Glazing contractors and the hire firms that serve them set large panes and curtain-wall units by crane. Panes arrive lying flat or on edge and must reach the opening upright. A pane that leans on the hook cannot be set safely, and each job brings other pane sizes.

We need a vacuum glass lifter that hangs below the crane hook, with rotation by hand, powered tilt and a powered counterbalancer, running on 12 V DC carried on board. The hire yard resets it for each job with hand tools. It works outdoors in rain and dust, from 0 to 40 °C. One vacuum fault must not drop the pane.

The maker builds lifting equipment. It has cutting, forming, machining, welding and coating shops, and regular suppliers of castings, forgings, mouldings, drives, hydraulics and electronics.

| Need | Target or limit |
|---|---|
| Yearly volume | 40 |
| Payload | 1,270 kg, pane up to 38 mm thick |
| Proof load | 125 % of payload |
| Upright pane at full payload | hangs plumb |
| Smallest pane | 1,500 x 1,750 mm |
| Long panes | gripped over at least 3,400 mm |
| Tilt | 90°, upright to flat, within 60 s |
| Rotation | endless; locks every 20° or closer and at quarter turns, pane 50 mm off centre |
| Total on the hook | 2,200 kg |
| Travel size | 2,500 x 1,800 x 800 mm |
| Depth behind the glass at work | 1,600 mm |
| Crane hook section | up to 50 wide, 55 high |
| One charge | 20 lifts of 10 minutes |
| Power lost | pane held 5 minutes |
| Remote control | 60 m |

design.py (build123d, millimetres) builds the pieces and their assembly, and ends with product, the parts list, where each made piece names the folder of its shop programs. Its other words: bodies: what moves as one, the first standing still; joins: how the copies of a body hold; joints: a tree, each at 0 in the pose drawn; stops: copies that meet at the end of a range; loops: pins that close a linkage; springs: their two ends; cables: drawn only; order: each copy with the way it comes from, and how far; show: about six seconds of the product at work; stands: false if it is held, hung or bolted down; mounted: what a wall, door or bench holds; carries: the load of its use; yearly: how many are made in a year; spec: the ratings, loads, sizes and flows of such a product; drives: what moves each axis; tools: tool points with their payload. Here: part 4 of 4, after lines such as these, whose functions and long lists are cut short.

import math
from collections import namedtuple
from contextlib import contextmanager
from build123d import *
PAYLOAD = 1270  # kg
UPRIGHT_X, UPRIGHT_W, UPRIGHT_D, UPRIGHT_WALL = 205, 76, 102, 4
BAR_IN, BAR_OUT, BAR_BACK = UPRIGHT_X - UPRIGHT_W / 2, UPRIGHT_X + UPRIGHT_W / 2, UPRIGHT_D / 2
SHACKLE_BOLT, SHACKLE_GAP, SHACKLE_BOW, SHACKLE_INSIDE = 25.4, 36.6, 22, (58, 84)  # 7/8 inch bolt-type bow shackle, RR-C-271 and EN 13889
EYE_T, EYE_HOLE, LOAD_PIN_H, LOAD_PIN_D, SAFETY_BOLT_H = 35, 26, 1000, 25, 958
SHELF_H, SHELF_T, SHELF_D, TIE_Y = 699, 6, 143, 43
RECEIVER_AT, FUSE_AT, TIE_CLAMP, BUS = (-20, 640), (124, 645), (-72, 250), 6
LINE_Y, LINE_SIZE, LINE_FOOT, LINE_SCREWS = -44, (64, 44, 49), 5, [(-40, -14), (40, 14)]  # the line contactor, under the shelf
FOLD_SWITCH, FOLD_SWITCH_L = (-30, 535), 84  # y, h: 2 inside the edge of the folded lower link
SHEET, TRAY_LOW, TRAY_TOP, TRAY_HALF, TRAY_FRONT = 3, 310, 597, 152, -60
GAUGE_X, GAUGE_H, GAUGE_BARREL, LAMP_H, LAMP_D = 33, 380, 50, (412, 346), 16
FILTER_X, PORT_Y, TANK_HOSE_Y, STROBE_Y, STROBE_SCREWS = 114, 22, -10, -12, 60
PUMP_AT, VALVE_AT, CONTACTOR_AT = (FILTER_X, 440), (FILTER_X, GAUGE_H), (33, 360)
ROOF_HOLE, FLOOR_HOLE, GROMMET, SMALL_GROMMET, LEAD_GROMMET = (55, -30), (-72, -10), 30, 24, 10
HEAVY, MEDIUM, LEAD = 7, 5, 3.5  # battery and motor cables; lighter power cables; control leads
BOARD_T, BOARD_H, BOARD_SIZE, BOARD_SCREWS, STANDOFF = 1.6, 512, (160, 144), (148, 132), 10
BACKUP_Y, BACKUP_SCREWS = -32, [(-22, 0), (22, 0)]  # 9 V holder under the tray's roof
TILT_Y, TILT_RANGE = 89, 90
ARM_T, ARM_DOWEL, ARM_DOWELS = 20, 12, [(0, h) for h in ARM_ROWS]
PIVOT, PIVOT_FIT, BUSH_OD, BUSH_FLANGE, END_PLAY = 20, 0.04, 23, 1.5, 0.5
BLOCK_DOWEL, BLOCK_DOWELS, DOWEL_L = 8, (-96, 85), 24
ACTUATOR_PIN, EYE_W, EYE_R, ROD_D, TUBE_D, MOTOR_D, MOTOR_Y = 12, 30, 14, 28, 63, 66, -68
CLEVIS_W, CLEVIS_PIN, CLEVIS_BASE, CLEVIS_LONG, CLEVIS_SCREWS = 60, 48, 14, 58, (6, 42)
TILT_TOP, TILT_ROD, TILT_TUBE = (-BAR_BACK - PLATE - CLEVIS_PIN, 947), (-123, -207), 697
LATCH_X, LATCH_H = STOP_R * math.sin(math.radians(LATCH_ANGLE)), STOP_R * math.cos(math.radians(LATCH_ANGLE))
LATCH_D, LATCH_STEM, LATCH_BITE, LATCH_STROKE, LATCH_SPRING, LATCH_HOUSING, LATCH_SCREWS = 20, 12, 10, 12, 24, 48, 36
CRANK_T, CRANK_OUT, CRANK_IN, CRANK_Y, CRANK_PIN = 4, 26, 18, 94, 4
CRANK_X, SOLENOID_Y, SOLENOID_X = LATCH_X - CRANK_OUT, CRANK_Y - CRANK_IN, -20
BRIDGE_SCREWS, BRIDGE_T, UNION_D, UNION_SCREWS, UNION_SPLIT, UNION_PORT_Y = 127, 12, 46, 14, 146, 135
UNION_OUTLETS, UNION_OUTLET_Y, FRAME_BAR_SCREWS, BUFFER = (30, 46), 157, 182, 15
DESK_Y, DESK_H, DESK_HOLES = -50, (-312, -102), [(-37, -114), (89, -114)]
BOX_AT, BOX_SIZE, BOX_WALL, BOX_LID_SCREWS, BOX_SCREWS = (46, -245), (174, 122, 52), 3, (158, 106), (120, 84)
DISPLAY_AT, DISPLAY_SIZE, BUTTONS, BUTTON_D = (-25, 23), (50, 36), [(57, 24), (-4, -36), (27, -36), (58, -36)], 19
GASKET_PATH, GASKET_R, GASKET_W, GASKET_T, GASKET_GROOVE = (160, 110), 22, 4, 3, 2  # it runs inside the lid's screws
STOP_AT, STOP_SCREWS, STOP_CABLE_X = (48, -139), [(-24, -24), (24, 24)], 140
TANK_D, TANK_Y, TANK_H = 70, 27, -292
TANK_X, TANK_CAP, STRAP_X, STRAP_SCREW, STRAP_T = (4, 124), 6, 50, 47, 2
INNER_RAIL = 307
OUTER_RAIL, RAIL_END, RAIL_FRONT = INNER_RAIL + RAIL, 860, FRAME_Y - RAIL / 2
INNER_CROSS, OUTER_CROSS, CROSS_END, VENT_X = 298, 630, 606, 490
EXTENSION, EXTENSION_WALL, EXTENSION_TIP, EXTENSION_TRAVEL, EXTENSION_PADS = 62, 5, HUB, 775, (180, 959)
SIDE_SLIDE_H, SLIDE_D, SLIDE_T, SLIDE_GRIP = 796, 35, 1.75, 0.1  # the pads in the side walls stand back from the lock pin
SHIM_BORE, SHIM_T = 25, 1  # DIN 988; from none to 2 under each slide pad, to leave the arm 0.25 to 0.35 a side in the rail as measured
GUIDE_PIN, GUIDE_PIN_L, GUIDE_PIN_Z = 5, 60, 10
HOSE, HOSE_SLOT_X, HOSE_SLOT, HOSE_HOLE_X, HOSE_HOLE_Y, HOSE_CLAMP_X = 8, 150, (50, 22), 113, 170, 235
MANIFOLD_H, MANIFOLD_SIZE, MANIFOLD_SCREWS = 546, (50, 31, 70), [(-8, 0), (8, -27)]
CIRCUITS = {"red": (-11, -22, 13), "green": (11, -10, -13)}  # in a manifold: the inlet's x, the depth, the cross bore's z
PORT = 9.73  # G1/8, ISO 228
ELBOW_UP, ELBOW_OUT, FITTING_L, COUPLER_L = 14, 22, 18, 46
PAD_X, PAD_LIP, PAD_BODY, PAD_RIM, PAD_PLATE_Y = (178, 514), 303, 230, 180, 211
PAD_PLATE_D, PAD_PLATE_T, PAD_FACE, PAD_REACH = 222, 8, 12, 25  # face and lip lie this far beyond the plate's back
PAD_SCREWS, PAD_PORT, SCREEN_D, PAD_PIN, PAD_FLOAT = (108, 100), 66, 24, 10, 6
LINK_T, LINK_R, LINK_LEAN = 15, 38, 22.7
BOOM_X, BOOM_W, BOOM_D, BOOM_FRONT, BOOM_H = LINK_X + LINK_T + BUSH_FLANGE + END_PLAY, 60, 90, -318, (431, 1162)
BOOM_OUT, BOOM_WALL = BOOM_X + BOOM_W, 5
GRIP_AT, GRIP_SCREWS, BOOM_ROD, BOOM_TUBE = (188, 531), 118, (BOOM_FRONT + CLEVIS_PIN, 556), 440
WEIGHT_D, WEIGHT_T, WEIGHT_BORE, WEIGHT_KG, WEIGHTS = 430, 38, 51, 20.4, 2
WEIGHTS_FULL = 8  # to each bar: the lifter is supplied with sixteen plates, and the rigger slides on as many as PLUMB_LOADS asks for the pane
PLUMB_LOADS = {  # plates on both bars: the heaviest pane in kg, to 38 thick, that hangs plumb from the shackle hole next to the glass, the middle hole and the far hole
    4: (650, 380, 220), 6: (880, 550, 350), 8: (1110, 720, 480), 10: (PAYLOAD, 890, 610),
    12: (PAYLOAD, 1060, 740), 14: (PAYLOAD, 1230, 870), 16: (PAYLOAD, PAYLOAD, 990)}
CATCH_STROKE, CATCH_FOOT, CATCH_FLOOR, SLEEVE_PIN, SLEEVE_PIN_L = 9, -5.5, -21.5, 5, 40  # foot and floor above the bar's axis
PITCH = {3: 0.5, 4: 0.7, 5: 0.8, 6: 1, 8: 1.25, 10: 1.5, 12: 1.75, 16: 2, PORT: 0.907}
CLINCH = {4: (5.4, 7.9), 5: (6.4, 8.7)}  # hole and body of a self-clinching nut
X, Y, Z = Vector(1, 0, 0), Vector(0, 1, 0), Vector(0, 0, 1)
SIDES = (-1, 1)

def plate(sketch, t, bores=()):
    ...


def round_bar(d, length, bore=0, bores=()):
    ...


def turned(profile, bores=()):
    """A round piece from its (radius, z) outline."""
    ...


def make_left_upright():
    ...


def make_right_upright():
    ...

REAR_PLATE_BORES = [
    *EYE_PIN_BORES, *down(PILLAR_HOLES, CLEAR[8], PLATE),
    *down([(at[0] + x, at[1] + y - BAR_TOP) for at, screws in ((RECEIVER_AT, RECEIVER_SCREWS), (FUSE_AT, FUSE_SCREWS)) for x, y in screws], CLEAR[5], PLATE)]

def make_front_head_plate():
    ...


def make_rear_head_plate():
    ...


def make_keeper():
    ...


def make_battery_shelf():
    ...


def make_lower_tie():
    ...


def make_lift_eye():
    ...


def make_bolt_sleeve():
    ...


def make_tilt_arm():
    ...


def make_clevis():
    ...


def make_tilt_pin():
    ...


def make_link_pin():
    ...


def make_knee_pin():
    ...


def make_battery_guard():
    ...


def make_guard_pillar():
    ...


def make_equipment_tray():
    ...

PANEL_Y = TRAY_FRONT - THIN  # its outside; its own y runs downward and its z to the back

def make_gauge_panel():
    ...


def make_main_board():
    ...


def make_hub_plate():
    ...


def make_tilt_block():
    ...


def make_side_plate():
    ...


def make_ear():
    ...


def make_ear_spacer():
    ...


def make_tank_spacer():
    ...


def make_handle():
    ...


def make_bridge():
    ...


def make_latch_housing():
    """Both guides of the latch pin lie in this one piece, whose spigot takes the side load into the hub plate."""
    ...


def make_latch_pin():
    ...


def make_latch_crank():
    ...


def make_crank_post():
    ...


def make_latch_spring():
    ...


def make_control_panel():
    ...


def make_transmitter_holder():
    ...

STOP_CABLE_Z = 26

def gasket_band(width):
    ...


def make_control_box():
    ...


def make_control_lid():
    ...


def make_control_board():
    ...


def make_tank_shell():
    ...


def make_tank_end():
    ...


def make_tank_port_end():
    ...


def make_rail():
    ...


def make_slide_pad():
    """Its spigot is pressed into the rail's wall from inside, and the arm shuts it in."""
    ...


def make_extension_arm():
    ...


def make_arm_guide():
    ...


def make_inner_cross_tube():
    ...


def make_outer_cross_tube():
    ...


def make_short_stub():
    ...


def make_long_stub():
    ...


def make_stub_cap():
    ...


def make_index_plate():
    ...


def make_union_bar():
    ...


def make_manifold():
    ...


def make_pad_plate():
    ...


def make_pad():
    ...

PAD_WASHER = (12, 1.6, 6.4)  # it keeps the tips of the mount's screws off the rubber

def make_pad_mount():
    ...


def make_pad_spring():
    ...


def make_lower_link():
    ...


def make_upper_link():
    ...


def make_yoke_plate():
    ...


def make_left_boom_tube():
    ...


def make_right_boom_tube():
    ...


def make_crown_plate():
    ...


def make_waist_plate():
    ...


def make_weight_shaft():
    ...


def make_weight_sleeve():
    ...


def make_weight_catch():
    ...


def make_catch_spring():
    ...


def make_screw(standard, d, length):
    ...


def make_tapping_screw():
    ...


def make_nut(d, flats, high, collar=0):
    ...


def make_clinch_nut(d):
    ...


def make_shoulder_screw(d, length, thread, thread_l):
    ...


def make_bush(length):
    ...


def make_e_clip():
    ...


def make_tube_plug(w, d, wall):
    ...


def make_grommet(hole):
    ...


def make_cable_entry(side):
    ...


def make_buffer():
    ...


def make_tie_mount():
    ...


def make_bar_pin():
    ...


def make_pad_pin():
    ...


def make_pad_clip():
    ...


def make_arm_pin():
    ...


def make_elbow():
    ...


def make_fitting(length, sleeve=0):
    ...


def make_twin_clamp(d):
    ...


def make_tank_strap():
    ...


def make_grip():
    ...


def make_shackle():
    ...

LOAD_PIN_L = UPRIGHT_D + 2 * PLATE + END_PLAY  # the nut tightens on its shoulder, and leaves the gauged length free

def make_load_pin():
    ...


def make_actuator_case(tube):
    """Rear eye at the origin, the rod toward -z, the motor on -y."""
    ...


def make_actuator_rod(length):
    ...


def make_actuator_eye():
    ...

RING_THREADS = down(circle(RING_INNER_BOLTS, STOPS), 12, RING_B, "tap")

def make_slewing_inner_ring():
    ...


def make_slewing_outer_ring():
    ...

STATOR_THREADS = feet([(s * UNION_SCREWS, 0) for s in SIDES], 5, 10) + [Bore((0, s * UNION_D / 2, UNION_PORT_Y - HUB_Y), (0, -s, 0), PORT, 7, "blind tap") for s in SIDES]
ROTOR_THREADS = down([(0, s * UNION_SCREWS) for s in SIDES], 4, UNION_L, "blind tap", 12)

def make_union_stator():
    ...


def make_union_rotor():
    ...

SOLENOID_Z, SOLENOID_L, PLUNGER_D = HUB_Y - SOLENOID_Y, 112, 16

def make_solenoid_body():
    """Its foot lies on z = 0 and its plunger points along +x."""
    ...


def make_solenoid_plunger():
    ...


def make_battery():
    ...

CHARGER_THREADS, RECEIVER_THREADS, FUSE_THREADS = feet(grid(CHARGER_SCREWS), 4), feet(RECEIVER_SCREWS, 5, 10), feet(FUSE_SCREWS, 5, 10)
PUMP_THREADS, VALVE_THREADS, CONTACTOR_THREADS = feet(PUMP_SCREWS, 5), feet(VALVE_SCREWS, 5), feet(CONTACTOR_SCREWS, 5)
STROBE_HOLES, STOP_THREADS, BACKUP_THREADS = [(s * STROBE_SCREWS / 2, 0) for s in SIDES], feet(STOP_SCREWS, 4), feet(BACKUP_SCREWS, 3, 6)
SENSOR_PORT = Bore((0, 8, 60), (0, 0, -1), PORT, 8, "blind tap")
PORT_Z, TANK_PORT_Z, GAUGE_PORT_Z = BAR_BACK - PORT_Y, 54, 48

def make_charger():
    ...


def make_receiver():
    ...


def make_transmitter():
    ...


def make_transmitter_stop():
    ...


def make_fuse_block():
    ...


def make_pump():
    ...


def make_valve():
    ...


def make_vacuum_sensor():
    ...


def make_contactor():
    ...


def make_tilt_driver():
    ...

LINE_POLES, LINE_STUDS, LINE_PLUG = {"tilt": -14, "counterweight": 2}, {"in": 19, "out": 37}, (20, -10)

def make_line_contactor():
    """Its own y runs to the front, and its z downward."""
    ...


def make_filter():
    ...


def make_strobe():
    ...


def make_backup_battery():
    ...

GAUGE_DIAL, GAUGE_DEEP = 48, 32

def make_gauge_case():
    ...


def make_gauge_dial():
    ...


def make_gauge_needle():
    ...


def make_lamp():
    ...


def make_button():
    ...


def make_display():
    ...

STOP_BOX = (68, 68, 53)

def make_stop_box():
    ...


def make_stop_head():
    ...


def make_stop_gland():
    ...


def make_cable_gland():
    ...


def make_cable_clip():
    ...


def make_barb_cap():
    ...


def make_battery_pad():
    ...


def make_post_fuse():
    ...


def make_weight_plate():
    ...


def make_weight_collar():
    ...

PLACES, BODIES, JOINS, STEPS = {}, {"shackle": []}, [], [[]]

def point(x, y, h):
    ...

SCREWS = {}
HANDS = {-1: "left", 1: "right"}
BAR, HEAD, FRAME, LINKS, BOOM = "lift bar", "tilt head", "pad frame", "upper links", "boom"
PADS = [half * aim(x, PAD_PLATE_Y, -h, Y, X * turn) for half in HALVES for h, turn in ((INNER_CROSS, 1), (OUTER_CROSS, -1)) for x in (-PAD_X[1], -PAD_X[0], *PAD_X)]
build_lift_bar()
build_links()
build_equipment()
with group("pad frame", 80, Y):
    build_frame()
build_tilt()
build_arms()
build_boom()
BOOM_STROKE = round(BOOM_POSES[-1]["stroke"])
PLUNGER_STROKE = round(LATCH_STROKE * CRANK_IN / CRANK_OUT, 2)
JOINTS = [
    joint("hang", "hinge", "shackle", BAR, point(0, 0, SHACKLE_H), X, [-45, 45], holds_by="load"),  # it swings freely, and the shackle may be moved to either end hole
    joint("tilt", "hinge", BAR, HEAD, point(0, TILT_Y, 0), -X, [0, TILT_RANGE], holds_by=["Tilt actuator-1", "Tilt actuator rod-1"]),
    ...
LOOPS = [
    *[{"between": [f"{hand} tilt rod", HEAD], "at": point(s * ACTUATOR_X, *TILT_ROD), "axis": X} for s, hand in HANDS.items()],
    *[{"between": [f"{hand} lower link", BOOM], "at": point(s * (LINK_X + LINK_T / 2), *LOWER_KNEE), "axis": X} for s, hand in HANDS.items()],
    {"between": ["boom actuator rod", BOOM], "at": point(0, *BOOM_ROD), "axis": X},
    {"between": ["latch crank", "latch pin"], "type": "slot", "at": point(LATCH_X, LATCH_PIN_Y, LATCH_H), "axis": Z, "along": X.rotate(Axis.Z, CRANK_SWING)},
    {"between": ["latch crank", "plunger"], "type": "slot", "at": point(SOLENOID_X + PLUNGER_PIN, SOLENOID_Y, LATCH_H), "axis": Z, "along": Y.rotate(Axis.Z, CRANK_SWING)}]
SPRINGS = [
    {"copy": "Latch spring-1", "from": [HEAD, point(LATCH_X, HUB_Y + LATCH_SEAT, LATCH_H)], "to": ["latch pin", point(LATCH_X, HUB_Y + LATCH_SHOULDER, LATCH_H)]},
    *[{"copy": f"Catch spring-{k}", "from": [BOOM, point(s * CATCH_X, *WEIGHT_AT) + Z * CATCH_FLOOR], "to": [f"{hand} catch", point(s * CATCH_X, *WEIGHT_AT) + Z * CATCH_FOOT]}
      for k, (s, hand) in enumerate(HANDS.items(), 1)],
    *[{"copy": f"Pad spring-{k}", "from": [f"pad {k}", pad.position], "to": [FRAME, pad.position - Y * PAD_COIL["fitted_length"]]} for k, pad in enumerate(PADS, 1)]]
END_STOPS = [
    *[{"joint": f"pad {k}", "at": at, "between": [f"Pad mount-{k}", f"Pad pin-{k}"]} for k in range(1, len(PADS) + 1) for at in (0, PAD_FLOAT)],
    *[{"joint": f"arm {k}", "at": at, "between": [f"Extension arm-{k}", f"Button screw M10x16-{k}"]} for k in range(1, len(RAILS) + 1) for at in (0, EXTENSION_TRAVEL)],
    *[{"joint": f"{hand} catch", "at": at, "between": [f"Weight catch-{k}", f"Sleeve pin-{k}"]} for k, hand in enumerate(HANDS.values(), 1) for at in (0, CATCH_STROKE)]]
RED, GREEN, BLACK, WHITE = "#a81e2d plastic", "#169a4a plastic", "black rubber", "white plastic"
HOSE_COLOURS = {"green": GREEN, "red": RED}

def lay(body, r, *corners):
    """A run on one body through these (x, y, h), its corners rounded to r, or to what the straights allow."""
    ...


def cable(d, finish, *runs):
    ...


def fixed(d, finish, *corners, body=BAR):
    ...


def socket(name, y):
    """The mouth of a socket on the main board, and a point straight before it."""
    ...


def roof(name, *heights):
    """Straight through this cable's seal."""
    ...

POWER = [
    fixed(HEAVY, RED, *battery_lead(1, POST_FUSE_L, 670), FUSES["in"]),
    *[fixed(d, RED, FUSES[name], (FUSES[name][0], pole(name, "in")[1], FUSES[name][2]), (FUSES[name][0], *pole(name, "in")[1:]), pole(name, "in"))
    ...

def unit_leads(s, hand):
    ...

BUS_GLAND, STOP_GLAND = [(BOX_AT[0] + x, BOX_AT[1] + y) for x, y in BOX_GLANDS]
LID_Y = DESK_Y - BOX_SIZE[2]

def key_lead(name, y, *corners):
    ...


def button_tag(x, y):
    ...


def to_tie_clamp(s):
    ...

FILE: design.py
SIGNALS = [
    *[lead for s, hand in HANDS.items() for lead in unit_leads(s, hand)],
    fixed(LEAD, BLACK, *socket("radio", 12), (-10, -12, 588), (32, -12, 572), *roof("radio", 574, 622), (24, -22, 622), (24, -7, 622)),
    fixed(LEAD, BLACK, *socket("line contactor", 6), (38, -22, 560), *roof("line contactor", 570, 634), *[(LINE_PLUG[0], LINE_Y - LINE_PLUG[1], h) for h in (634, SHELF_H - LINE_SIZE[2])]),
    fixed(LEAD, BLACK, *socket("load pin", -4), *roof("load pin", 562, 652), (-164, -67, 652), (-164, -67, LOAD_PIN_H), (-18, -67, LOAD_PIN_H)),
    fixed(LEAD, BLACK, *socket("fold switch", 8), (22, -50, 530), (100, -48, FOLD_SWITCH[1]), (140, *FOLD_SWITCH), (BAR_OUT - FOLD_SWITCH_L, *FOLD_SWITCH)),
    fixed(LEAD, BLACK, *socket("backup", 14), (20, 0, 583), (20, BACKUP_Y + 15, 583)),
    *[fixed(LEAD, BLACK, *socket(name, -6), (x, -6, 385), (x, 9, 385)) for name, x in (("tilt", -12), ("counterweight", 12))],
    fixed(LEAD, BLACK, *socket("lamps", -12), (0, -20, LAMP_H[0]), (0, PANEL_Y + 24, LAMP_H[0])),
    fixed(LEAD, BLACK, *socket("lamps", 10), (22, 0, 405), (0, -20, 375), (0, -20, LAMP_H[1]), (0, PANEL_Y + 24, LAMP_H[1])),
    fixed(LEAD, BLACK, *socket("strobe", 0), (0, STROBE_Y, 400), (0, STROBE_Y, TRAY_LOW)),
    cable(BUS, BLACK, lay(BAR, 20, *socket("latch", 2), (-77, -11, 420), *to_tie_clamp(-1), (-108, 42, 130), (-108, 42, 100)),
          lay(HEAD, 24, (-108, 42, 15), (-108, 42, -15), (-160, 76, -15), (-160, SOLENOID_Y, LATCH_H), (SOLENOID_X - SOLENOID_L, SOLENOID_Y, LATCH_H))),
    cable(BUS, BLACK, lay(BAR, 20, *socket("control", -11), (-67, -11, 420), *to_tie_clamp(1), (-92, 55, 130), (-92, 55, 90)),
          lay(HEAD, 20, (-92, 58, -60), (-92, 56, -100), (BUS_GLAND[0], 15, BUS_GLAND[1] + 6), (BUS_GLAND[0], -22, BUS_GLAND[1]), (BUS_GLAND[0], -89, BUS_GLAND[1]),
              *key_lead("bus", -89)[::-1])),
    fixed(LEAD, BLACK, *key_lead("stop", -89, *[(STOP_GLAND[0], y, STOP_GLAND[1]) for y in (-89, -16)], *[(STOP_CABLE_X, y, STOP_AT[1]) for y in (-16, DESK_Y - STOP_CABLE_Z)],
                                 (STOP_AT[0] + STOP_BOX[0] / 2 + 19, DESK_Y - STOP_CABLE_Z, STOP_AT[1])), body=HEAD),
    fixed(2, WHITE, *key_lead("display", -80, (BOX_AT[0] + DISPLAY_AT[0], -80, BOX_AT[1]), (BOX_AT[0] + DISPLAY_AT[0], LID_Y + 8, BOX_AT[1])), body=HEAD),
    *[fixed(1.6, WHITE, *key_lead("buttons", -77, button_tag(x, y)), body=HEAD) for x, y in BUTTONS]]


def supply_hoses(s, finish):
    """One circuit: the pump draws on the tank, and the valve joins that to the gauge and, through the filter, to the rotary union."""
    x, tank, port, gauge = s * FILTER_X, s * (TANK_X[1] + ELBOW_UP), -s * (UNION_D / 2 + ELBOW_UP), BAR_BACK - GAUGE_PORT_Z
    return [
        *[fixed(HOSE, finish, (x + k * 14, PORT_Y, PUMP_AT[1] - 12), (x + k * 14, PORT_Y, GAUGE_H + 32)) for k in SIDES],
        fixed(HOSE, finish, (x, PORT_Y, GAUGE_H - 28), (x, PORT_Y, TRAY_LOW + 20)),
        fixed(HOSE, finish, (x - s * 35, gauge, GAUGE_H), (s * GAUGE_X, gauge, GAUGE_H), (s * GAUGE_X, PANEL_Y + GAUGE_DEEP + 8, GAUGE_H)),
        cable(HOSE, finish, lay(BAR, 60, (x, BAR_BACK - TANK_PORT_Z, GAUGE_H - 28), (x, TANK_HOSE_Y, 300), (x, TANK_HOSE_Y, 262), (tank, -6, 190), (tank, 30, 125), (tank, 32, 90)),
              lay(HEAD, 60, (tank, 30, -50), (tank, TANK_Y, -160), (tank, TANK_Y, TANK_H + ELBOW_OUT))),
        cable(HOSE, finish, lay(BAR, 60, (x + s * 19, PORT_Y, TRAY_LOW - 16), (s * 159, PORT_Y, TRAY_LOW - 16), (s * 152, PORT_Y, 190), (s * 155, 55, 125), (s * 156, 55, 90)),
              lay(HEAD, 40, (s * 160, 52, -10), (s * 160, 52, -50), (s * 126, 90, -50), (s * 150, 96, 125), (s * 85, 92, 125),
                  (s * 85, 90, port + 22), (s * 62, UNION_PORT_Y, port), (s * ELBOW_OUT, UNION_PORT_Y, port)))]


def turned_round(half, corners):
    return [(x * half, y, h * half) for x, y, h in corners]


def frame_hose(half, rail, circuit):
    """From the union behind the index plate, through the cross tube, to a manifold."""
    s, (dx, dy, dh) = math.copysign(1, rail), CIRCUITS[circuit]
    outer, outlet = math.copysign(1, s * dx), s * UNION_OUTLETS[circuit == "green"]
    hole, clamp, lane = s * (HOSE_HOLE_X + outer * 5), outer * 10 - INNER_CROSS, 190 + 9 * (circuit == "green")
    return cable(HOSE, HOSE_COLOURS[circuit], lay(FRAME, 130, *turned_round(half, [
        (outlet, UNION_OUTLET_Y, -20), (outlet, UNION_OUTLET_Y, -50), (outlet + s * 10, lane, -90), (hole, lane, -226), (hole, HOSE_HOLE_Y, -256), (hole, HOSE_HOLE_Y - 2, outer * 5 - INNER_CROSS),
        (s * HOSE_SLOT_X, 116, outer * 5 - INNER_CROSS), (s * 205, 122.7, clamp), (s * 247, 122.7, clamp), (s * 263, 113.5, clamp - 3),
        (rail + dx, RAIL_FRONT + dy, clamp - 40), (rail + dx, RAIL_FRONT + dy, MANIFOLD_SIZE[2] / 2 + FITTING_L - MANIFOLD_H)])))


COIL_R, COIL_TURNS, LONG_COILS = 26, 4, {4: 8, 7: 8}  # these pads move to the tips of the arms, 1,250 from their couplers
COILS = [  # circuit, pad of the half, the coil's two ends
    ("red", 0, (-460, 120, -495), (-505, 150, -440)), ("green", 4, (-450, 100, -555), (-555, 165, -520)),
    ("red", 5, (-190, 110, -570), (-145, 115, -495)), ("green", 1, (-225, 175, -555), (-175, 145, -420)),
    ("red", 2, (235, 110, -480), (190, 150, -440)), ("green", 6, (230, 110, -550), (165, 135, -520)),
    ("green", 3, (500, 125, -515), (495, 150, -440)), ("red", 7, (540, 150, -465), (615, 155, -500))]


def coiled_hose(half, circuit, pad, start, end):
    x, inner = (-PAD_X[1], -PAD_X[0], *PAD_X)[pad % 4], pad < 4
    rail, (dx, dy, dh) = OUTER_RAIL if x > 0 else -INNER_RAIL, CIRCUITS[circuit]
    s, port = math.copysign(1, x - rail), PAD_PORT + ELBOW_OUT
    tip = Vector(rail + s * (MANIFOLD_SIZE[0] / 2 + COUPLER_L), RAIL_FRONT + dy, dh - MANIFOLD_H)
    mouth = Vector(x, PAD_PLATE_Y - ELBOW_UP, -INNER_CROSS - port if inner else port - OUTER_CROSS)
    lead, tail, axis = tip + X * s * 30, mouth + Z * (-30 if inner else 30), Vector(end) - Vector(start)
    entry = Plane(start, x_dir=axis.cross(axis.cross(lead - Vector(start))) * -1, z_dir=axis)
    leave = entry.to_local_coords(tail)
    sweep = 2 * math.pi * LONG_COILS.get(pad, COIL_TURNS) + math.atan2(leave.Y, leave.X)
    count = round(sweep / math.pi * 2)
    turns = [entry.from_local_coords((COIL_R * 2 ** 0.5 * math.cos(sweep * k / count), COIL_R * 2 ** 0.5 * math.sin(sweep * k / count), axis.length * (k - 1) / (count - 2))) for k in range(1, count)]
    run = lay(FRAME, 40, *turned_round(half, [tip, lead, *turns, tail, mouth]))
    run[-1][0] = f"pad {pad + 1 + (half < 0) * len(COILS)}"
    return cable(HOSE, HOSE_COLOURS[circuit], run)


CABLES = [
    *POWER, *SIGNALS, *supply_hoses(-1, GREEN), *supply_hoses(1, RED),
    *[frame_hose(half, rail, circuit) for half in SIDES for rail in (-INNER_RAIL, OUTER_RAIL) for circuit in CIRCUITS],
    *[coiled_hose(half, *coil) for half in SIDES for coil in COILS]]

# ---------------------------------------------------------------- pieces

def threads(bores):
    return [{"male": False, "d": b.d, "pitch": b.pitch or PITCH[b.d], "from": b.at, "to": Vector(b.at) + Vector(b.along) * b.depth} for b in bores if "tap" in b.kind]


def thread(d, pitch, z0, z1, male=True):
    return [{"male": male, "d": d, "pitch": pitch, "from": (0, 0, z0), "to": (0, 0, z1)}]


def made(material, finish, *names):
    return {name: {"folder": name.lower().replace(" ", "_"), "material": material, "finish": finish} for name in names}


def bought(what, material, finish, grams, tapped=None):
    return {"bought": what, "material": material, "finish": finish, "grams": grams, **({"threads": tapped} if tapped else {})}


STEEL, ALUMINIUM, SHEET_ALUMINIUM, YELLOW = "structural steel S355", "aluminium 6061-T6", "aluminium 5052-H32", "#f0d400 paint"
TILT_FORCE, BOOM_FORCE, ACTUATOR_SPEED = 6800, 6800, 10  # sixteen plates, run out with no pane, take 5,500 N to fold
TILT_ACTUATOR = f"electric linear actuator 12 V 20 A, {TILT_FORCE} N, {ACTUATOR_SPEED} mm/s, stroke 420, self-locking, end switches, IP66"
BOOM_ACTUATOR = f"electric linear actuator 12 V 20 A, {BOOM_FORCE} N, {ACTUATOR_SPEED} mm/s, stroke 215, self-locking, end switches, IP66"
SLEWING_RING = "bolted crossed roller slewing bearing 210 x 380 x 40, sealed, 20 holes, static 281 kN"
UNION = "two-passage rotary union for vacuum, G1/8, with eight 8 mm push-in outlets"
SOLENOID = "pull solenoid 12 V 60 W, 90 N, stroke 9, with boot and fork"
GAUGE = "panel vacuum gauge 50, -1 to 0 bar, back entry"
STOP = "emergency stop station 68 x 68, 40 mm head, twist to reset, 2 NC"

RADIO = "hand-held radio remote control transmitter, 8 keys, start and twist-reset stop, with its cells"
SHACKLE = "bolt-type bow shackle 7/8 inch, 6.5 t"
PIECES = {
    **made(STEEL, YELLOW, "Left upright", "Right upright", "Front head plate", "Rear head plate", "Battery shelf", "Lower tie", "Lift eye", "Tilt arm", "Tilt block", "Side plate", "Ear",
           "Rail", "Inner cross tube", "Outer cross tube", "Short stub", "Long stub", "Stub cap", "Index plate", "Lower link", "Upper link", "Left boom tube", "Right boom tube"),
    **made("mild steel S235", YELLOW, "Tank shell", "Tank end", "Tank port end"),
    **made(ALUMINIUM, YELLOW, "Yoke plate", "Crown plate", "Waist plate"),
    **made(SHEET_ALUMINIUM, YELLOW, "Battery guard", "Equipment tray", "Gauge panel", "Control panel"),
    **made(SHEET_ALUMINIUM, "black paint", "Transmitter holder"),
    **made(SHEET_ALUMINIUM, "#2f6f9f paint", "Control lid"),
    **made(ALUMINIUM, "aluminium", "Hub plate", "Clevis", "Ear spacer", "Tank spacer", "Guard pillar", "Bridge", "Crank post", "Manifold", "Union bar", "Pad plate"),
    **made(ALUMINIUM, "#6b6e73 anodised aluminium", "Extension arm"),
    **made(ALUMINIUM, "#26262a anodised aluminium", "Handle"),
    **made("alloy steel 42CrMo4", "zinc steel", "Tilt pin", "Link pin", "Knee pin", "Weight shaft"),
    **made("alloy steel 42CrMo4", "blackened steel", "Latch pin"),
    **made(STEEL, "zinc steel", "Latch crank", "Latch housing", "Keeper"),
    **made("structural steel S355MC", "zinc steel", "Pad mount"),
    **made(STEEL, "chrome", "Weight sleeve"),
    **made("stainless steel 304", "stainless steel", "Latch spring", "Pad spring", "Catch spring"),
    **made("stainless steel 303", "stainless steel", "Weight catch"),
    **made("rubber EPDM", "black rubber", "Pad"),
    **made("PA12", "light grey plastic", "Control box"),
    **made("FR4", "green plastic", "Main board", "Control board"),
    **made("acetal (POM)", "#6b6e73 plastic", "Slide pad", "Arm guide"),
    **made(STEEL, "zinc steel", "Bolt sleeve"),
    **{name: {"bought": f"{standard} M{d}x{length}"} for name, (standard, d, length) in SCREWS.items()},
    **{f"Lock nut M{d}": {"bought": f"ISO7040 M{d}"} for d in (10, 12, 16)},
    **{f"Clinch nut M{d}": {"bought": f"CLINCH M{d}"} for d in CLINCH},
    "Washer M16": {"bought": "ISO7089 M16"},
    "Washer M6": {"bought": "ISO7089 M6"},
    "Nut M4": {"bought": "ISO4032 M4"},
    "Dowel": {"bought": "ISO2338 4x12"},
    "Arm dowel": {"bought": f"ISO2338 {ARM_DOWEL}x{DOWEL_L}"},
    "Block dowel": {"bought": f"ISO2338 {BLOCK_DOWEL}x{DOWEL_L}"},
    "E-clip": {"bought": "DIN6799 9"},
    "Standoff": {"bought": "STANDOFF M3x10"},
    "Insert": {"bought": "INSERT M4x8"},
    "Tapping screw": {"bought": "TAPPING 2.9x9.5"},
    "Pin washer": bought("large washer ISO7093 M10, 30 x 2.5", "mild steel", "zinc steel", 12),
    "Actuator pin": bought("shoulder screw 12 x 60, M10, ISO 7379, 12.9, zinc flake ISO 10683", "alloy steel 12.9", "zinc steel", 76, thread(10, 1.5, 0, -16)),
    "Crank screw": bought("shoulder screw 6 x 5, M5, ISO 7379, 12.9", "alloy steel 12.9", "blackened steel", 5, thread(5, 0.8, 0, -9.5)),
    "Tilt bush": bought("flanged composite bush 20 x 23 x 21.5, flange 30", "steel, bronze and PTFE", "tin-plated steel", 20),
    "Link bush": bought("flanged composite bush 20 x 23 x 16.5, flange 30", "steel, bronze and PTFE", "tin-plated steel", 16),
    "Sleeve pin": bought("slotted spring pin ISO 8752 5 x 40, heavy duty", "spring steel", "blackened steel", 4),
    "Guide pin": bought("slotted spring pin ISO 8752 5 x 60, heavy duty, stainless", "stainless spring steel 301", "stainless steel", 6),
    "Slide shim": bought("shim ring 25 x 35 x 1, stainless, DIN 988", "stainless steel 304", "stainless steel", 3.7),
    "Pad pin": bought("hitch pin 10 x 82 with knob and cross hole, 47 kN double shear", "stainless steel 304", "blackened steel", 69),
    "Pad clip": bought("R-clip 2 mm for a 10 mm pin", "spring steel", "zinc steel", 2),
    "Arm pin": bought("detent pin 12 x 76 with knob and sprung ball, 67 kN double shear", "stainless steel 304", "blackened steel", 95),
    "Bar pin": bought("detent pin 8 x 90 with ring, 30 kN double shear", "stainless steel 304", "stainless steel", 44),
    "Upright plug": bought("ribbed tube end plug for tube 102 x 76 x 4", "polyethylene", "black plastic", 30),
    "Boom plug": bought("ribbed tube end plug for tube 90 x 60 x 5", "polyethylene", "black plastic", 22),
    "Arm plug": bought("ribbed tube end plug for tube 62 x 62 x 5", "polyethylene", "black plastic", 15),
    "Grommet": bought("rubber grommet 30 x 26 x 3", "rubber", "black rubber", 3),
    "Small grommet": bought("rubber grommet 24 x 20 x 3", "rubber", "black rubber", 2),
    "Lead grommet": bought("rubber grommet 10 x 6 x 3", "rubber", "black rubber", 0.5),
    "Left cable entry": bought("sealing cable entry grommet 32 for four cables, with strain relief, IP66", "TPE", "black rubber", 8),
    "Right cable entry": bought("sealing cable entry grommet 32 for six cables, with strain relief, IP66", "TPE", "black rubber", 8),
    "Lid gasket": bought("self-adhesive closed-cell EPDM foam gasket strip 4 x 3", "foam", "black foam", 1),
    "Tie mount": bought("screw-on cable tie mount 26 x 30", "PA6", "black plastic", 4),
    "Union buffer": bought("rubber buffer mount 15 x 15 M4, two studs 10 mm", "zinc steel", "black rubber", 8, thread(4, 0.7, 0, -10) + thread(4, 0.7, BUFFER, BUFFER + 10)),
    "Grip": bought("bridge handle 118, for M6 screws", "PA6-GF30", "black plastic", 48),
    "Shackle": bought(SHACKLE, "alloy steel", "zinc steel", 1200),
    "Shackle bolt": bought(f"bolt 1-8 UNC of the {SHACKLE}", "alloy steel", "zinc steel", 580, thread(SHACKLE_BOLT, 3.175, -82, -115)),
    "Shackle nut": bought(f"lock nut 1-8 UNC of the {SHACKLE}", "alloy steel", "zinc steel", 110, thread(SHACKLE_BOLT, 3.175, 0, 19, False)),
    "Load pin": bought(f"load pin {LOAD_PIN_D} x {LOAD_PIN_L}, 40 kN, with keeper flat and amplifier, 5 V, 0.5 to 4.5 V out", "stainless steel 17-4", "stainless steel", 620, thread(16, 2, -LOAD_PIN_L, -LOAD_PIN_L - 26)),  # from an end hole of the eye, one shear plane takes all
    "Fold switch": bought("inductive proximity switch M12 x 1, flush, 4 mm, NPN, 12 V", "brass", "nickel", 40, thread(12, 1, 0, -FOLD_SWITCH_L)),
    "Switch nut": bought("sensor lock nut M12 x 1, 17 across flats", "brass", "nickel", 4, thread(12, 1, 0, 4, False)),
    "Tilt actuator": bought(TILT_ACTUATOR, "aluminium", "#2c2c30 paint", 6200),
    "Tilt actuator rod": bought(TILT_ACTUATOR, "stainless steel 304", "chrome", 1300),
    "Tilt actuator eye": bought(TILT_ACTUATOR, "alloy steel", "blackened steel", 150),
    "Boom actuator": bought(BOOM_ACTUATOR, "aluminium", "#2c2c30 paint", 5400),
    "Boom actuator rod": bought(BOOM_ACTUATOR, "stainless steel 304", "chrome", 750),
    "Boom actuator eye": bought(BOOM_ACTUATOR, "alloy steel", "blackened steel", 150),
    "Slewing outer ring": bought(SLEWING_RING, "bearing steel", "ground steel", 11895),
    "Slewing inner ring": bought(SLEWING_RING, "bearing steel", "ground steel", 9405, threads(RING_THREADS)),
    "Union stator": bought(UNION, "aluminium", "aluminium", 170, threads(STATOR_THREADS)),
    "Union rotor": bought(UNION, "aluminium", "aluminium", 200, threads(ROTOR_THREADS)),
    "Solenoid": bought(SOLENOID, "mild steel", "zinc steel", 1050),
    "Solenoid plunger": bought(SOLENOID, "mild steel", "blackened steel", 180),
    "Battery": bought("sealed lead-acid battery 12 V 80 Ah, AGM", "lead in ABS", "#26262a plastic", 23500),
    "Charger": bought("automatic battery charger 12 V 7 A, sealed, double insulated, with mains inlet", "aluminium", "aluminium", 950, threads(CHARGER_THREADS)),
    "Backup battery": bought("9 V battery 6LR61 in a holder with lid", "ABS", "black plastic", 60, threads(BACKUP_THREADS)),
    "Post fuse": bought("battery terminal clamp with 60 A fuse, 32 V", "PA6-GF30", "black plastic", 60),
    "Fuse block": bought("four-way fuse block 32 V with cover; fuses 40, 25, 20 and 10 A", "PA6-GF30", "black plastic", 140, threads(FUSE_THREADS)),
    "Battery pad": bought("self-adhesive foam pad 200 x 120 x 5", "foam", "black foam", 15),
    "Cable clip": bought("cable clip for an M8 bolt, loop 9 x 24", "PA6", "black plastic", 2),
    "Cable clamp": bought("twin cable clamp 2 x 6", "PA6", "black plastic", 5),
    "Cable gland": bought("cable gland M12 x 1.5 for 3 to 6.5 mm, long thread", "PA6", "black plastic", 4, thread(12, 1.5, 0, -8)),
    "Gland nut": bought("gland lock nut M12 x 1.5", "brass", "nickel", 2, thread(12, 1.5, 0, 3, False)),
    "Barb cap": bought("rubber cap for a 5 mm hose barb", "rubber", "black rubber", 0.3),
    "Radio receiver": bought("radio remote control receiver 12 V, 10 channels, 76 m, serial output", "PA6-GF30", "black plastic", 600, threads(RECEIVER_THREADS)),
    "Transmitter": bought(RADIO, "PA6-GF30", "#f08a1e plastic", 290),
    "Transmitter stop": bought(RADIO, "PC", "#e03a32 plastic", 5),
    "Line contactor": bought("sealed double-pole DC contactor 12 V 80 A, coil 0.4 A, with mirror contact", "PA6-GF30", "black plastic", 380),
    "Tilt driver": bought("two-channel actuator driver 12 V 2 x 20 A, a fuse and a current trip for each motor, potted", "aluminium", "black plastic", 300, threads(CONTACTOR_THREADS)),
    "Contactor": bought("reversing contactor 12 V 60 A, coils 0.5 A", "PA6-GF30", "black plastic", 280, threads(CONTACTOR_THREADS)),
    "Pump": bought("diaphragm vacuum pump 12 V 42 W, 28 l/min, -80 kPa", "aluminium", "dark grey paint", 1300, threads(PUMP_THREADS)),
    "Valve": bought("vacuum and blow-off solenoid valve block 12 V 8 W, with check valve and tank port", "aluminium", "aluminium", 420, threads(VALVE_THREADS + [SENSOR_PORT])),
    "Vacuum sensor": bought("vacuum sensor G1/8, -1 to 0 bar, 5 V", "stainless steel 304", "stainless steel", 25, thread(PORT, PITCH[PORT], 0, -7)),
    "Filter": bought("bulkhead vacuum filter with water trap and drain, 40 um", "PC", "light grey plastic", 70, thread(LAMP_D, 1, 0, 12)),
    "Strobe": bought("LED strobe 12 V 3 W", "PC", "#3a4038 plastic", 60),
    "Gauge": bought(GAUGE, "stainless steel 304", "chrome", 110, thread(GAUGE_BARREL, 1.5, 0, -GAUGE_DEEP)),
    "Gauge dial": bought(GAUGE, "aluminium", "white paint", 4),
    "Gauge needle": bought(GAUGE, "aluminium", "black paint", 0.3),
    "Gauge ring nut": bought("knurled ring nut M50 x 1.5", "PA6", "black plastic", 5, thread(GAUGE_BARREL, 1.5, 0, 5, False)),
    "Ready lamp": bought("panel indicator lamp 16 mm, LED, 12 V DC, white", "PC", "white plastic", 12, thread(LAMP_D, 1, 0, -24)),
    "Lift lamp": bought("panel indicator lamp 16 mm, LED, 12 V DC, green", "PC", "#8dff8d plastic", 12, thread(LAMP_D, 1, 0, -24)),
    "Panel nut M16": bought("panel nut M16 x 1", "brass", "nickel", 2.4, thread(LAMP_D, 1, 0, 3, False)),
    "Button": bought("vandal-proof push button 19 mm with domed cap, momentary, 2 A", "stainless steel 304", "stainless steel", 25, thread(BUTTON_D, 1, 0, -16)),
    "Panel nut M19": bought("panel nut M19 x 1", "brass", "nickel", 4.2, thread(BUTTON_D, 1, 0, 3, False)),
    "Display": bought("colour LCD module 2.4 inch, 5 V, I2C, with adhesive gasket", "glass", "#14182c plastic", 35),
    "Stop box": bought(STOP, "PC", "#ffd21e plastic", 130, threads(STOP_THREADS)),
    "Stop button": bought(STOP, "PC", "#e03a32 plastic", 25),
    "Stop gland": bought(STOP, "PA6", "black plastic", 8),
    "Tank strap": bought("rubber-lined P-clip DIN 3016, 70 x 20", "stainless steel 304", "stainless steel", 60),
    "Elbow": bought("push-in elbow G1/8, 8 mm tube, swivelling, for vacuum", "brass", "nickel", 14, thread(PORT, PITCH[PORT], 0, -5.5)),
    "Hose fitting": bought("push-in pneumatic fitting G1/8, 8 mm tube, straight", "brass", "nickel", 11, thread(PORT, PITCH[PORT], 0, -6)),
    "Coupler": bought("self-sealing quick coupler G1/8 with plug for 8 mm tube", "brass", "nickel", 38, thread(PORT, PITCH[PORT], 0, -6)),
    "Hose clamp": bought("twin hose clamp 2 x 8", "aluminium", "aluminium", 9),
    "Pad screen": bought("sintered filter disc 24 x 2", "bronze", "brass", 5),
    "Weight plate": bought("Olympic weight plate 20 kg, 430 x 38, bore 51, with hand holes", "cast iron", "#8592a0 paint", round(1000 * WEIGHT_KG)),
    "Weight collar": bought("Olympic bar clamp collar, 50 mm", "PA6-GF30", "black plastic", 170),
}

if __name__ == "__main__":
    def copies(piece, shape):
        return [place * shape for place in PLACES[piece]]

    assembly = Compound(children=[
        *copies("Left upright", make_left_upright()),  # Left upright
        *copies("Right upright", make_right_upright()),  # Right upright
        *copies("Lower tie", make_lower_tie()),  # Lower tie
        *copies("Battery shelf", make_battery_shelf()),  # Battery shelf
        *copies("Rear head plate", make_rear_head_plate()),  # Rear head plate
        *copies("Front head plate", make_front_head_plate()),  # Front head plate
        *copies("Upright plug", make_tube_plug(UPRIGHT_W, UPRIGHT_D, UPRIGHT_WALL)),  # Upright plug
        *copies("Tilt arm", make_tilt_arm()),  # Tilt arm
        *copies("Tilt bush", make_bush(ARM_T + BUSH_FLANGE)),  # Tilt bush
        *copies("Arm dowel", round_bar(ARM_DOWEL, DOWEL_L)),  # Arm dowel
        *copies("Hex bolt M12x25", make_screw("ISO4017", 12, 25)),  # Hex bolt M12x25
        *copies("Clevis", make_clevis()),  # Clevis
        *copies("Cap screw M10x25", make_screw("ISO4762", 10, 25)),  # Cap screw M10x25
        *copies("Tilt actuator", make_actuator_case(TILT_TUBE)),  # Tilt actuator
        *copies("Tilt actuator rod", make_actuator_rod(590)),  # Tilt actuator rod
        *copies("Tilt actuator eye", make_actuator_eye()),  # Tilt actuator eye
        *copies("Actuator pin", make_shoulder_screw(ACTUATOR_PIN, CLEVIS_W, 10, 16)),  # Actuator pin
        *copies("Lock nut M10", make_nut(10, 16, 8.4, 3)),  # Lock nut M10
        *copies("Fold switch", turned([(0, -FOLD_SWITCH_L), (6, -FOLD_SWITCH_L), (6, 0), (0, 0)])),  # Fold switch
        *copies("Switch nut", make_nut(12, 17, 4)),  # Switch nut
        *copies("Lift eye", make_lift_eye()),  # Lift eye
        *copies("Bolt sleeve", make_bolt_sleeve()),  # Bolt sleeve
        *copies("Load pin", make_load_pin()),  # Load pin
        *copies("Keeper", make_keeper()),  # Keeper
        *copies("Hex bolt M16x150", make_screw("ISO4017", 16, 150)),  # Hex bolt M16x150
        *copies("Washer M16", round_bar(30, 3, 17)),  # Washer M16
        *copies("Lock nut M16", make_nut(16, 24, 14.8, 4.8)),  # Lock nut M16
        *copies("Shackle", make_shackle()),  # Shackle
        *copies("Shackle bolt", make_screw("ISO4017", SHACKLE_BOLT, 115)),  # Shackle bolt
        *copies("Shackle nut", make_nut(SHACKLE_BOLT, 38, 19)),  # Shackle nut
        *copies("Lower link", make_lower_link()),  # Lower link
        *copies("Link bush", make_bush(LINK_T + BUSH_FLANGE)),  # Link bush
        *copies("Link pin", make_link_pin()),  # Link pin
        *copies("Pin washer", round_bar(30, 2.5, 10.5)),  # Pin washer
        *copies("Button screw M10x20", make_screw("ISO7380", 10, 20)),  # Button screw M10x20
        *copies("Upper link", make_upper_link()),  # Upper link
        *copies("Equipment tray", make_equipment_tray()),  # Equipment tray
        *copies("Standoff", round_bar(4.2, STANDOFF, 3)),  # Standoff
        *copies("Clinch nut M5", make_clinch_nut(5)),  # Clinch nut M5
        *copies("Clinch nut M4", make_clinch_nut(4)),  # Clinch nut M4
        *copies("Small grommet", make_grommet(SMALL_GROMMET)),  # Small grommet
        *copies("Grommet", make_grommet(GROMMET)),  # Grommet
        *copies("Left cable entry", make_cable_entry(-1)),  # Left cable entry
        *copies("Right cable entry", make_cable_entry(1)),  # Right cable entry
        *copies("Main board", make_main_board()),  # Main board
        *copies("Pump", make_pump()),  # Pump
        *copies("Button screw M5x10", make_screw("ISO7380", 5, 10)),  # Button screw M5x10
        *copies("Valve", make_valve()),  # Valve
        *copies("Contactor", make_contactor()),  # Contactor
        *copies("Tilt driver", make_tilt_driver()),  # Tilt driver
        *copies("Line contactor", make_line_contactor()),  # Line contactor
        *copies("Vacuum sensor", make_vacuum_sensor()),  # Vacuum sensor
        *copies("Barb cap", make_barb_cap()),  # Barb cap
        *copies("Backup battery", make_backup_battery()),  # Backup battery
        *copies("Cap screw M3x8", make_screw("ISO4762", 3, 8)),  # Cap screw M3x8
        *copies("Button screw M4x8", make_screw("ISO7380", 4, 8)),  # Button screw M4x8
        *copies("Filter", make_filter()),  # Filter
        *copies("Panel nut M16", make_nut(LAMP_D, 19, 3)),  # Panel nut M16
        *copies("Strobe", make_strobe()),  # Strobe
        *copies("Cap screw M4x16", make_screw("ISO4762", 4, 16)),  # Cap screw M4x16
        *copies("Radio receiver", make_receiver()),  # Radio receiver
        *copies("Cap screw M5x20", make_screw("ISO4762", 5, 20)),  # Cap screw M5x20
        *copies("Fuse block", make_fuse_block()),  # Fuse block
        *copies("Gauge panel", make_gauge_panel()),  # Gauge panel
        *copies("Gauge", make_gauge_case()),  # Gauge
        *copies("Gauge dial", make_gauge_dial()),  # Gauge dial
        *copies("Gauge needle", make_gauge_needle()),  # Gauge needle
        *copies("Gauge ring nut", round_bar(58, 5, GAUGE_BARREL)),  # Gauge ring nut
        *copies("Ready lamp", make_lamp()),  # Ready lamp
        *copies("Lift lamp", make_lamp()),  # Lift lamp
        *copies("Charger", make_charger()),  # Charger
        *copies("Cap screw M4x8", make_screw("ISO4762", 4, 8)),  # Cap screw M4x8
        *copies("Guard pillar", make_guard_pillar()),  # Guard pillar
        *copies("Button screw M8x25", make_screw("ISO7380", 8, 25)),  # Button screw M8x25
        *copies("Battery", make_battery()),  # Battery
        *copies("Post fuse", make_post_fuse()),  # Post fuse
        *copies("Battery guard", make_battery_guard()),  # Battery guard
        *copies("Battery pad", make_battery_pad()),  # Battery pad
        *copies("Cable clip", make_cable_clip()),  # Cable clip
        *copies("Hex bolt M8x16", make_screw("ISO4017", 8, 16)),  # Hex bolt M8x16
        *copies("Cable clamp", make_twin_clamp(BUS)),  # Cable clamp
        *copies("Button screw M3x16", make_screw("ISO7380", 3, 16)),  # Button screw M3x16
        *copies("Index plate", make_index_plate()),  # Index plate
        *copies("Inner cross tube", make_inner_cross_tube()),  # Inner cross tube
        *copies("Rail", make_rail()),  # Rail
        *copies("Outer cross tube", make_outer_cross_tube()),  # Outer cross tube
        *copies("Short stub", make_short_stub()),  # Short stub
        *copies("Stub cap", make_stub_cap()),  # Stub cap
        *copies("Long stub", make_long_stub()),  # Long stub
        *copies("Pad plate", make_pad_plate()),  # Pad plate
        *copies("Pad", make_pad()),  # Pad
        *copies("Pad screen", round_bar(SCREEN_D, 2)),  # Pad screen
        *copies("Pad mount", make_pad_mount()),  # Pad mount
        *copies("Washer M6", round_bar(*PAD_WASHER)),  # Washer M6
        *copies("Button screw M6x16", make_screw("ISO7380", 6, 16)),  # Button screw M6x16
        *copies("Elbow", make_elbow()),  # Elbow
        *copies("Pad spring", make_pad_spring()),  # Pad spring
        *copies("Pad pin", make_pad_pin()),  # Pad pin
        *copies("Pad clip", make_pad_clip()),  # Pad clip
        *copies("Slewing outer ring", make_slewing_outer_ring()),  # Slewing outer ring
        *copies("Slewing inner ring", make_slewing_inner_ring()),  # Slewing inner ring
        *copies("Cap screw M12x40", make_screw("ISO4762", 12, 40)),  # Cap screw M12x40
        *copies("Hub plate", make_hub_plate()),  # Hub plate
        *copies("Tilt block", make_tilt_block()),  # Tilt block
        *copies("Block dowel", round_bar(BLOCK_DOWEL, DOWEL_L)),  # Block dowel
        *copies("Cap screw M12x35", make_screw("ISO4762", 12, 35)),  # Cap screw M12x35
        *copies("Latch spring", make_latch_spring()),  # Latch spring
        *copies("Latch pin", make_latch_pin()),  # Latch pin
        *copies("E-clip", make_e_clip()),  # E-clip
        *copies("Latch housing", make_latch_housing()),  # Latch housing
        *copies("Tie mount", make_tie_mount()),  # Tie mount
        *copies("Cap screw M6x25", make_screw("ISO4762", 6, 25)),  # Cap screw M6x25
        *copies("Crank post", make_crank_post()),  # Crank post
        *copies("Cap screw M5x40", make_screw("ISO4762", 5, 40)),  # Cap screw M5x40
        *copies("Latch crank", make_latch_crank()),  # Latch crank
        *copies("Crank screw", make_shoulder_screw(6, 5, 5, 9.5)),  # Crank screw
        *copies("Dowel", round_bar(CRANK_PIN, LATCH_STEM)),  # Dowel
        *copies("Solenoid", make_solenoid_body()),  # Solenoid
        *copies("Solenoid plunger", make_solenoid_plunger()),  # Solenoid plunger
        *copies("Cap screw M5x16", make_screw("ISO4762", 5, 16)),  # Cap screw M5x16
        *copies("Bridge", make_bridge()),  # Bridge
        *copies("Union stator", make_union_stator()),  # Union stator
        *copies("Union rotor", make_union_rotor()),  # Union rotor
        *copies("Hex bolt M12x35", make_screw("ISO4017", 12, 35)),  # Hex bolt M12x35
        *copies("Union bar", make_union_bar()),  # Union bar
        *copies("Button screw M8x16", make_screw("ISO7380", 8, 16)),  # Button screw M8x16
        *copies("Union buffer", make_buffer()),  # Union buffer
        *copies("Nut M4", make_nut(4, 7, 3.2)),  # Nut M4
        *copies("Manifold", make_manifold()),  # Manifold
        *copies("Hose fitting", make_fitting(FITTING_L)),  # Hose fitting
        *copies("Coupler", make_fitting(COUPLER_L, 16)),  # Coupler
        *copies("Cap screw M4x35", make_screw("ISO4762", 4, 35)),  # Cap screw M4x35
        *copies("Hose clamp", make_twin_clamp(HOSE)),  # Hose clamp
        *copies("Tilt pin", make_tilt_pin()),  # Tilt pin
        *copies("Cap screw M5x12", make_screw("ISO4762", 5, 12)),  # Cap screw M5x12
        *copies("Side plate", make_side_plate()),  # Side plate
        *copies("Hex bolt M16x35", make_screw("ISO4017", 16, 35)),  # Hex bolt M16x35
        *copies("Control panel", make_control_panel()),  # Control panel
        *copies("Lead grommet", make_grommet(LEAD_GROMMET)),  # Lead grommet
        *copies("Cable gland", make_cable_gland()),  # Cable gland
        *copies("Gland nut", make_nut(12, 15, 3)),  # Gland nut
        *copies("Transmitter holder", make_transmitter_holder()),  # Transmitter holder
        *copies("Stop box", make_stop_box()),  # Stop box
        *copies("Stop button", make_stop_head()),  # Stop button
        *copies("Stop gland", make_stop_gland()),  # Stop gland
        *copies("Cap screw M4x10", make_screw("ISO4762", 4, 10)),  # Cap screw M4x10
        *copies("Control box", make_control_box()),  # Control box
        *copies("Lid gasket", plate(gasket_band(GASKET_W), GASKET_T)),  # Lid gasket
        *copies("Insert", turned([(2, -8), (2.5, -8), (2.5, 0), (2, 0)])),  # Insert
        *copies("Control board", make_control_board()),  # Control board
        *copies("Tapping screw", make_tapping_screw()),  # Tapping screw
        *copies("Control lid", make_control_lid()),  # Control lid
        *copies("Display", make_display()),  # Display
        *copies("Button", make_button()),  # Button
        *copies("Panel nut M19", make_nut(BUTTON_D, 22, 3)),  # Panel nut M19
        *copies("Button screw M4x10", make_screw("ISO7380", 4, 10)),  # Button screw M4x10
        *copies("Tank spacer", make_tank_spacer()),  # Tank spacer
        *copies("Tank shell", make_tank_shell()),  # Tank shell
        *copies("Tank end", make_tank_end()),  # Tank end
        *copies("Tank port end", make_tank_port_end()),  # Tank port end
        *copies("Tank strap", make_tank_strap()),  # Tank strap
        *copies("Cap screw M5x45", make_screw("ISO4762", 5, 45)),  # Cap screw M5x45
        *copies("Ear spacer", make_ear_spacer()),  # Ear spacer
        *copies("Ear", make_ear()),  # Ear
        *copies("Lock nut M12", make_nut(12, 18, 10.8, 3.6)),  # Lock nut M12
        *copies("Hex bolt M12x80", make_screw("ISO4017", 12, 80)),  # Hex bolt M12x80
        *copies("Handle", make_handle()),  # Handle
        *copies("Transmitter", make_transmitter()),  # Transmitter
        *copies("Transmitter stop", make_transmitter_stop()),  # Transmitter stop
        *copies("Button screw M8x30", make_screw("ISO7380", 8, 30)),  # Button screw M8x30
        *copies("Slide pad", make_slide_pad()),  # Slide pad
        *copies("Slide shim", round_bar(SLIDE_D, SHIM_T, SHIM_BORE)),  # Slide shim
        *copies("Extension arm", make_extension_arm()),  # Extension arm
        *copies("Arm guide", make_arm_guide()),  # Arm guide
        *copies("Guide pin", round_bar(GUIDE_PIN, GUIDE_PIN_L, 3)),  # Guide pin
        *copies("Arm plug", make_tube_plug(EXTENSION, EXTENSION, EXTENSION_WALL)),  # Arm plug
        *copies("Button screw M10x16", make_screw("ISO7380", 10, 16)),  # Button screw M10x16
        *copies("Arm pin", make_arm_pin()),  # Arm pin
        *copies("Yoke plate", make_yoke_plate()),  # Yoke plate
        *copies("Cap screw M6x35", make_screw("ISO4762", 6, 35)),  # Cap screw M6x35
        *copies("Boom actuator", make_actuator_case(BOOM_TUBE)),  # Boom actuator
        *copies("Boom actuator rod", make_actuator_rod(340)),  # Boom actuator rod
        *copies("Boom actuator eye", make_actuator_eye()),  # Boom actuator eye
        *copies("Waist plate", make_waist_plate()),  # Waist plate
        *copies("Grip", make_grip()),  # Grip
        *copies("Cap screw M6x20", make_screw("ISO4762", 6, 20)),  # Cap screw M6x20
        *copies("Left boom tube", make_left_boom_tube()),  # Left boom tube
        *copies("Boom plug", make_tube_plug(BOOM_W, BOOM_D, BOOM_WALL)),  # Boom plug
        *copies("Right boom tube", make_right_boom_tube()),  # Right boom tube
        *copies("Button screw M5x20", make_screw("ISO7380", 5, 20)),  # Button screw M5x20
        *copies("Crown plate", make_crown_plate()),  # Crown plate
        *copies("Knee pin", make_knee_pin()),  # Knee pin
        *copies("Weight shaft", make_weight_shaft()),  # Weight shaft
        *copies("Weight sleeve", make_weight_sleeve()),  # Weight sleeve
        *copies("Catch spring", make_catch_spring()),  # Catch spring
        *copies("Weight catch", make_weight_catch()),  # Weight catch
        *copies("Sleeve pin", round_bar(SLEEVE_PIN, SLEEVE_PIN_L, 3)),  # Sleeve pin
        *copies("Bar pin", make_bar_pin()),  # Bar pin
        *copies("Weight plate", make_weight_plate()),  # Weight plate
        *copies("Weight collar", make_weight_collar()),  # Weight collar
    ])

product = {
    "name": "Sixteen-pad vacuum glass lifter with power tilt and counterbalancer",
    "yearly": 40,
    "pieces": PIECES,
    "bodies": BODIES,
    "joins": JOINS,
    "joints": JOINTS,
    "loops": LOOPS,
    "springs": SPRINGS,
    "stops": END_STOPS,
    "drives": [  # the actuators' brake is their self-locking screw
        *[{"joint": f"{hand} tilt stroke", "by": [f"Tilt actuator-{k}", f"Tilt actuator rod-{k}"], "rated": TILT_FORCE, "peak": TILT_FORCE, "speed": ACTUATOR_SPEED, "brake": True} for k, hand in enumerate(HANDS.values(), 1)],
        {"joint": "counterweight", "by": ["Boom actuator-1", "Boom actuator rod-1"], "rated": BOOM_FORCE, "peak": BOOM_FORCE, "speed": ACTUATOR_SPEED, "brake": True},
        {"joint": "latch pull", "by": ["Solenoid-1", "Solenoid plunger-1"], "rated": 90, "peak": 90, "speed": 100}],
    "tools": [{"on": "Index plate-1", "at": point(0, PAD_PLATE_Y + PAD_FACE + 19, 0), "payload_kg": PAYLOAD}],  # the middle of a 38 mm pane, which hangs on the pads

    # Supply: battery 12 V 80 Ah, 60 A fuse on its plus post, 10 mm2 to the fuse block; 50 A at most in powered motion. Minus returns to the studs of driver and contactor.
    # Tilt rail, 40 A fuse: one pole of the line contactor, tilt driver, 2 x 2.5 mm2 to each actuator; each draws 14 A with the full load.
    # The driver has a 20 A fuse and a current trip for each actuator, and stops both when either trips or draws nothing, as at its end switch.
    # Counterweight rail, 25 A fuse: the other pole, reversing contactor, 2 x 2.5 mm2 to its actuator, 20 A. Charger, 7 A: 10 A fuse and the minus post; its mains lead plugs in.
    # Board rail, 20 A fuse, 2.5 mm2: socket "supply". On the board each pump and the latch has a 7.5 A fuse, and each thin lead's supply a resettable fuse of 1.5 A or less.
    # The power button switches on the logic rail (5 V 0.1 A, controller and vacuum sensors) and the auxiliary rail (12 V 0.7 A); the controller holds both on, and lets go to switch off.
    # While it is on, the 9 V battery backs up the logic rail and the buzzer. Display, buttons (I2C) and load pin have a second 5 V regulator on the auxiliary rail.
    # Stop button, by way of sockets "stop", "bus" and "control": one contact drops the relay that feeds the latch and all coils, the other breaks the line contactor's coil.
    # The line contactor opens both motor rails, and after each move the controller checks its mirror contact, on socket "line contactor". The pumps run on.
    # Driver inputs, contactor coils, 2 x 0.5 A, and latch solenoid, 5 A: low-side MOSFETs, sockets "tilt", "counterweight" and "latch".
    # Pumps, 2 x 3.5 A, valve coils, 4 x 0.33 A, lamps and strobe: low-side MOSFETs, each on the socket of its name.
    # Vacuum sensors and load pin: analogue inputs. Fold switch: 12 V, digital input. Radio receiver: 12 V, serial input.
    # Level sensor: a chip on the main board, on the logic rail, averaged over a second. At 2 degrees under load the buzzer sounds; with the glass side low, tilt toward upright stops too.
    # The transmitter commands tilt, counterweight and latch; the menus of the control box stand in for it.
    "cables": CABLES,
    "order": STEPS[0],
    "show": [
        {"move": {"counterweight": BOOM_STROKE, "hang": 5}, "seconds": 1.5},
        {"move": {"latch pull": PLUNGER_STROKE}, "seconds": 0.3},
        {"move": {"rotation": 90}, "seconds": 1.5},
        {"move": {"latch pull": 0}, "seconds": 0.2},
        {"move": {"counterweight": 0, "hang": 0}, "seconds": 1.2},
        {"move": {"tilt": TILT_RANGE, "hang": 0}, "seconds": 2}],
    "carries": [
        {"on": [f"Pad-{k}" for k in range(1, len(PADS) + 1)], "newtons": round(PAYLOAD * 9.81)},
        {"on": ["Weight sleeve-1", "Weight sleeve-2"], "newtons": round(2 * (WEIGHTS_FULL - WEIGHTS) * WEIGHT_KG * 9.81)}],  # the rest of the set of plates
    "stands": False,
    "mounted": ["Shackle-1"],  # on the crane's hook
    "spec": {
        "grams": 416000,
        "volts": 12,
        "plumb_loads": [{"plates": plates, "kg_by_shackle_hole": list(loads)} for plates, loads in PLUMB_LOADS.items()],
        "work": [{"drive": "left tilt stroke", "by": "motor", "out": "tilt", "travel": TILT_RANGE, "rated": 2 * TILT_FORCE}],  # both actuators as one
        # One path of each circuit through a manifold; the 0.8 bar lie under the air's pressure
        "flows": [{"of": "air", "bar": 0.8, "bore": 4, "in": (PLACES["Coupler"][k] * Pos(0, 0, COUPLER_L - 2)).position,
                   "out": (PLACES["Hose fitting"][k] * Pos(0, 0, FITTING_L - 2)).position} for k in range(len(CIRCUITS))]},
}
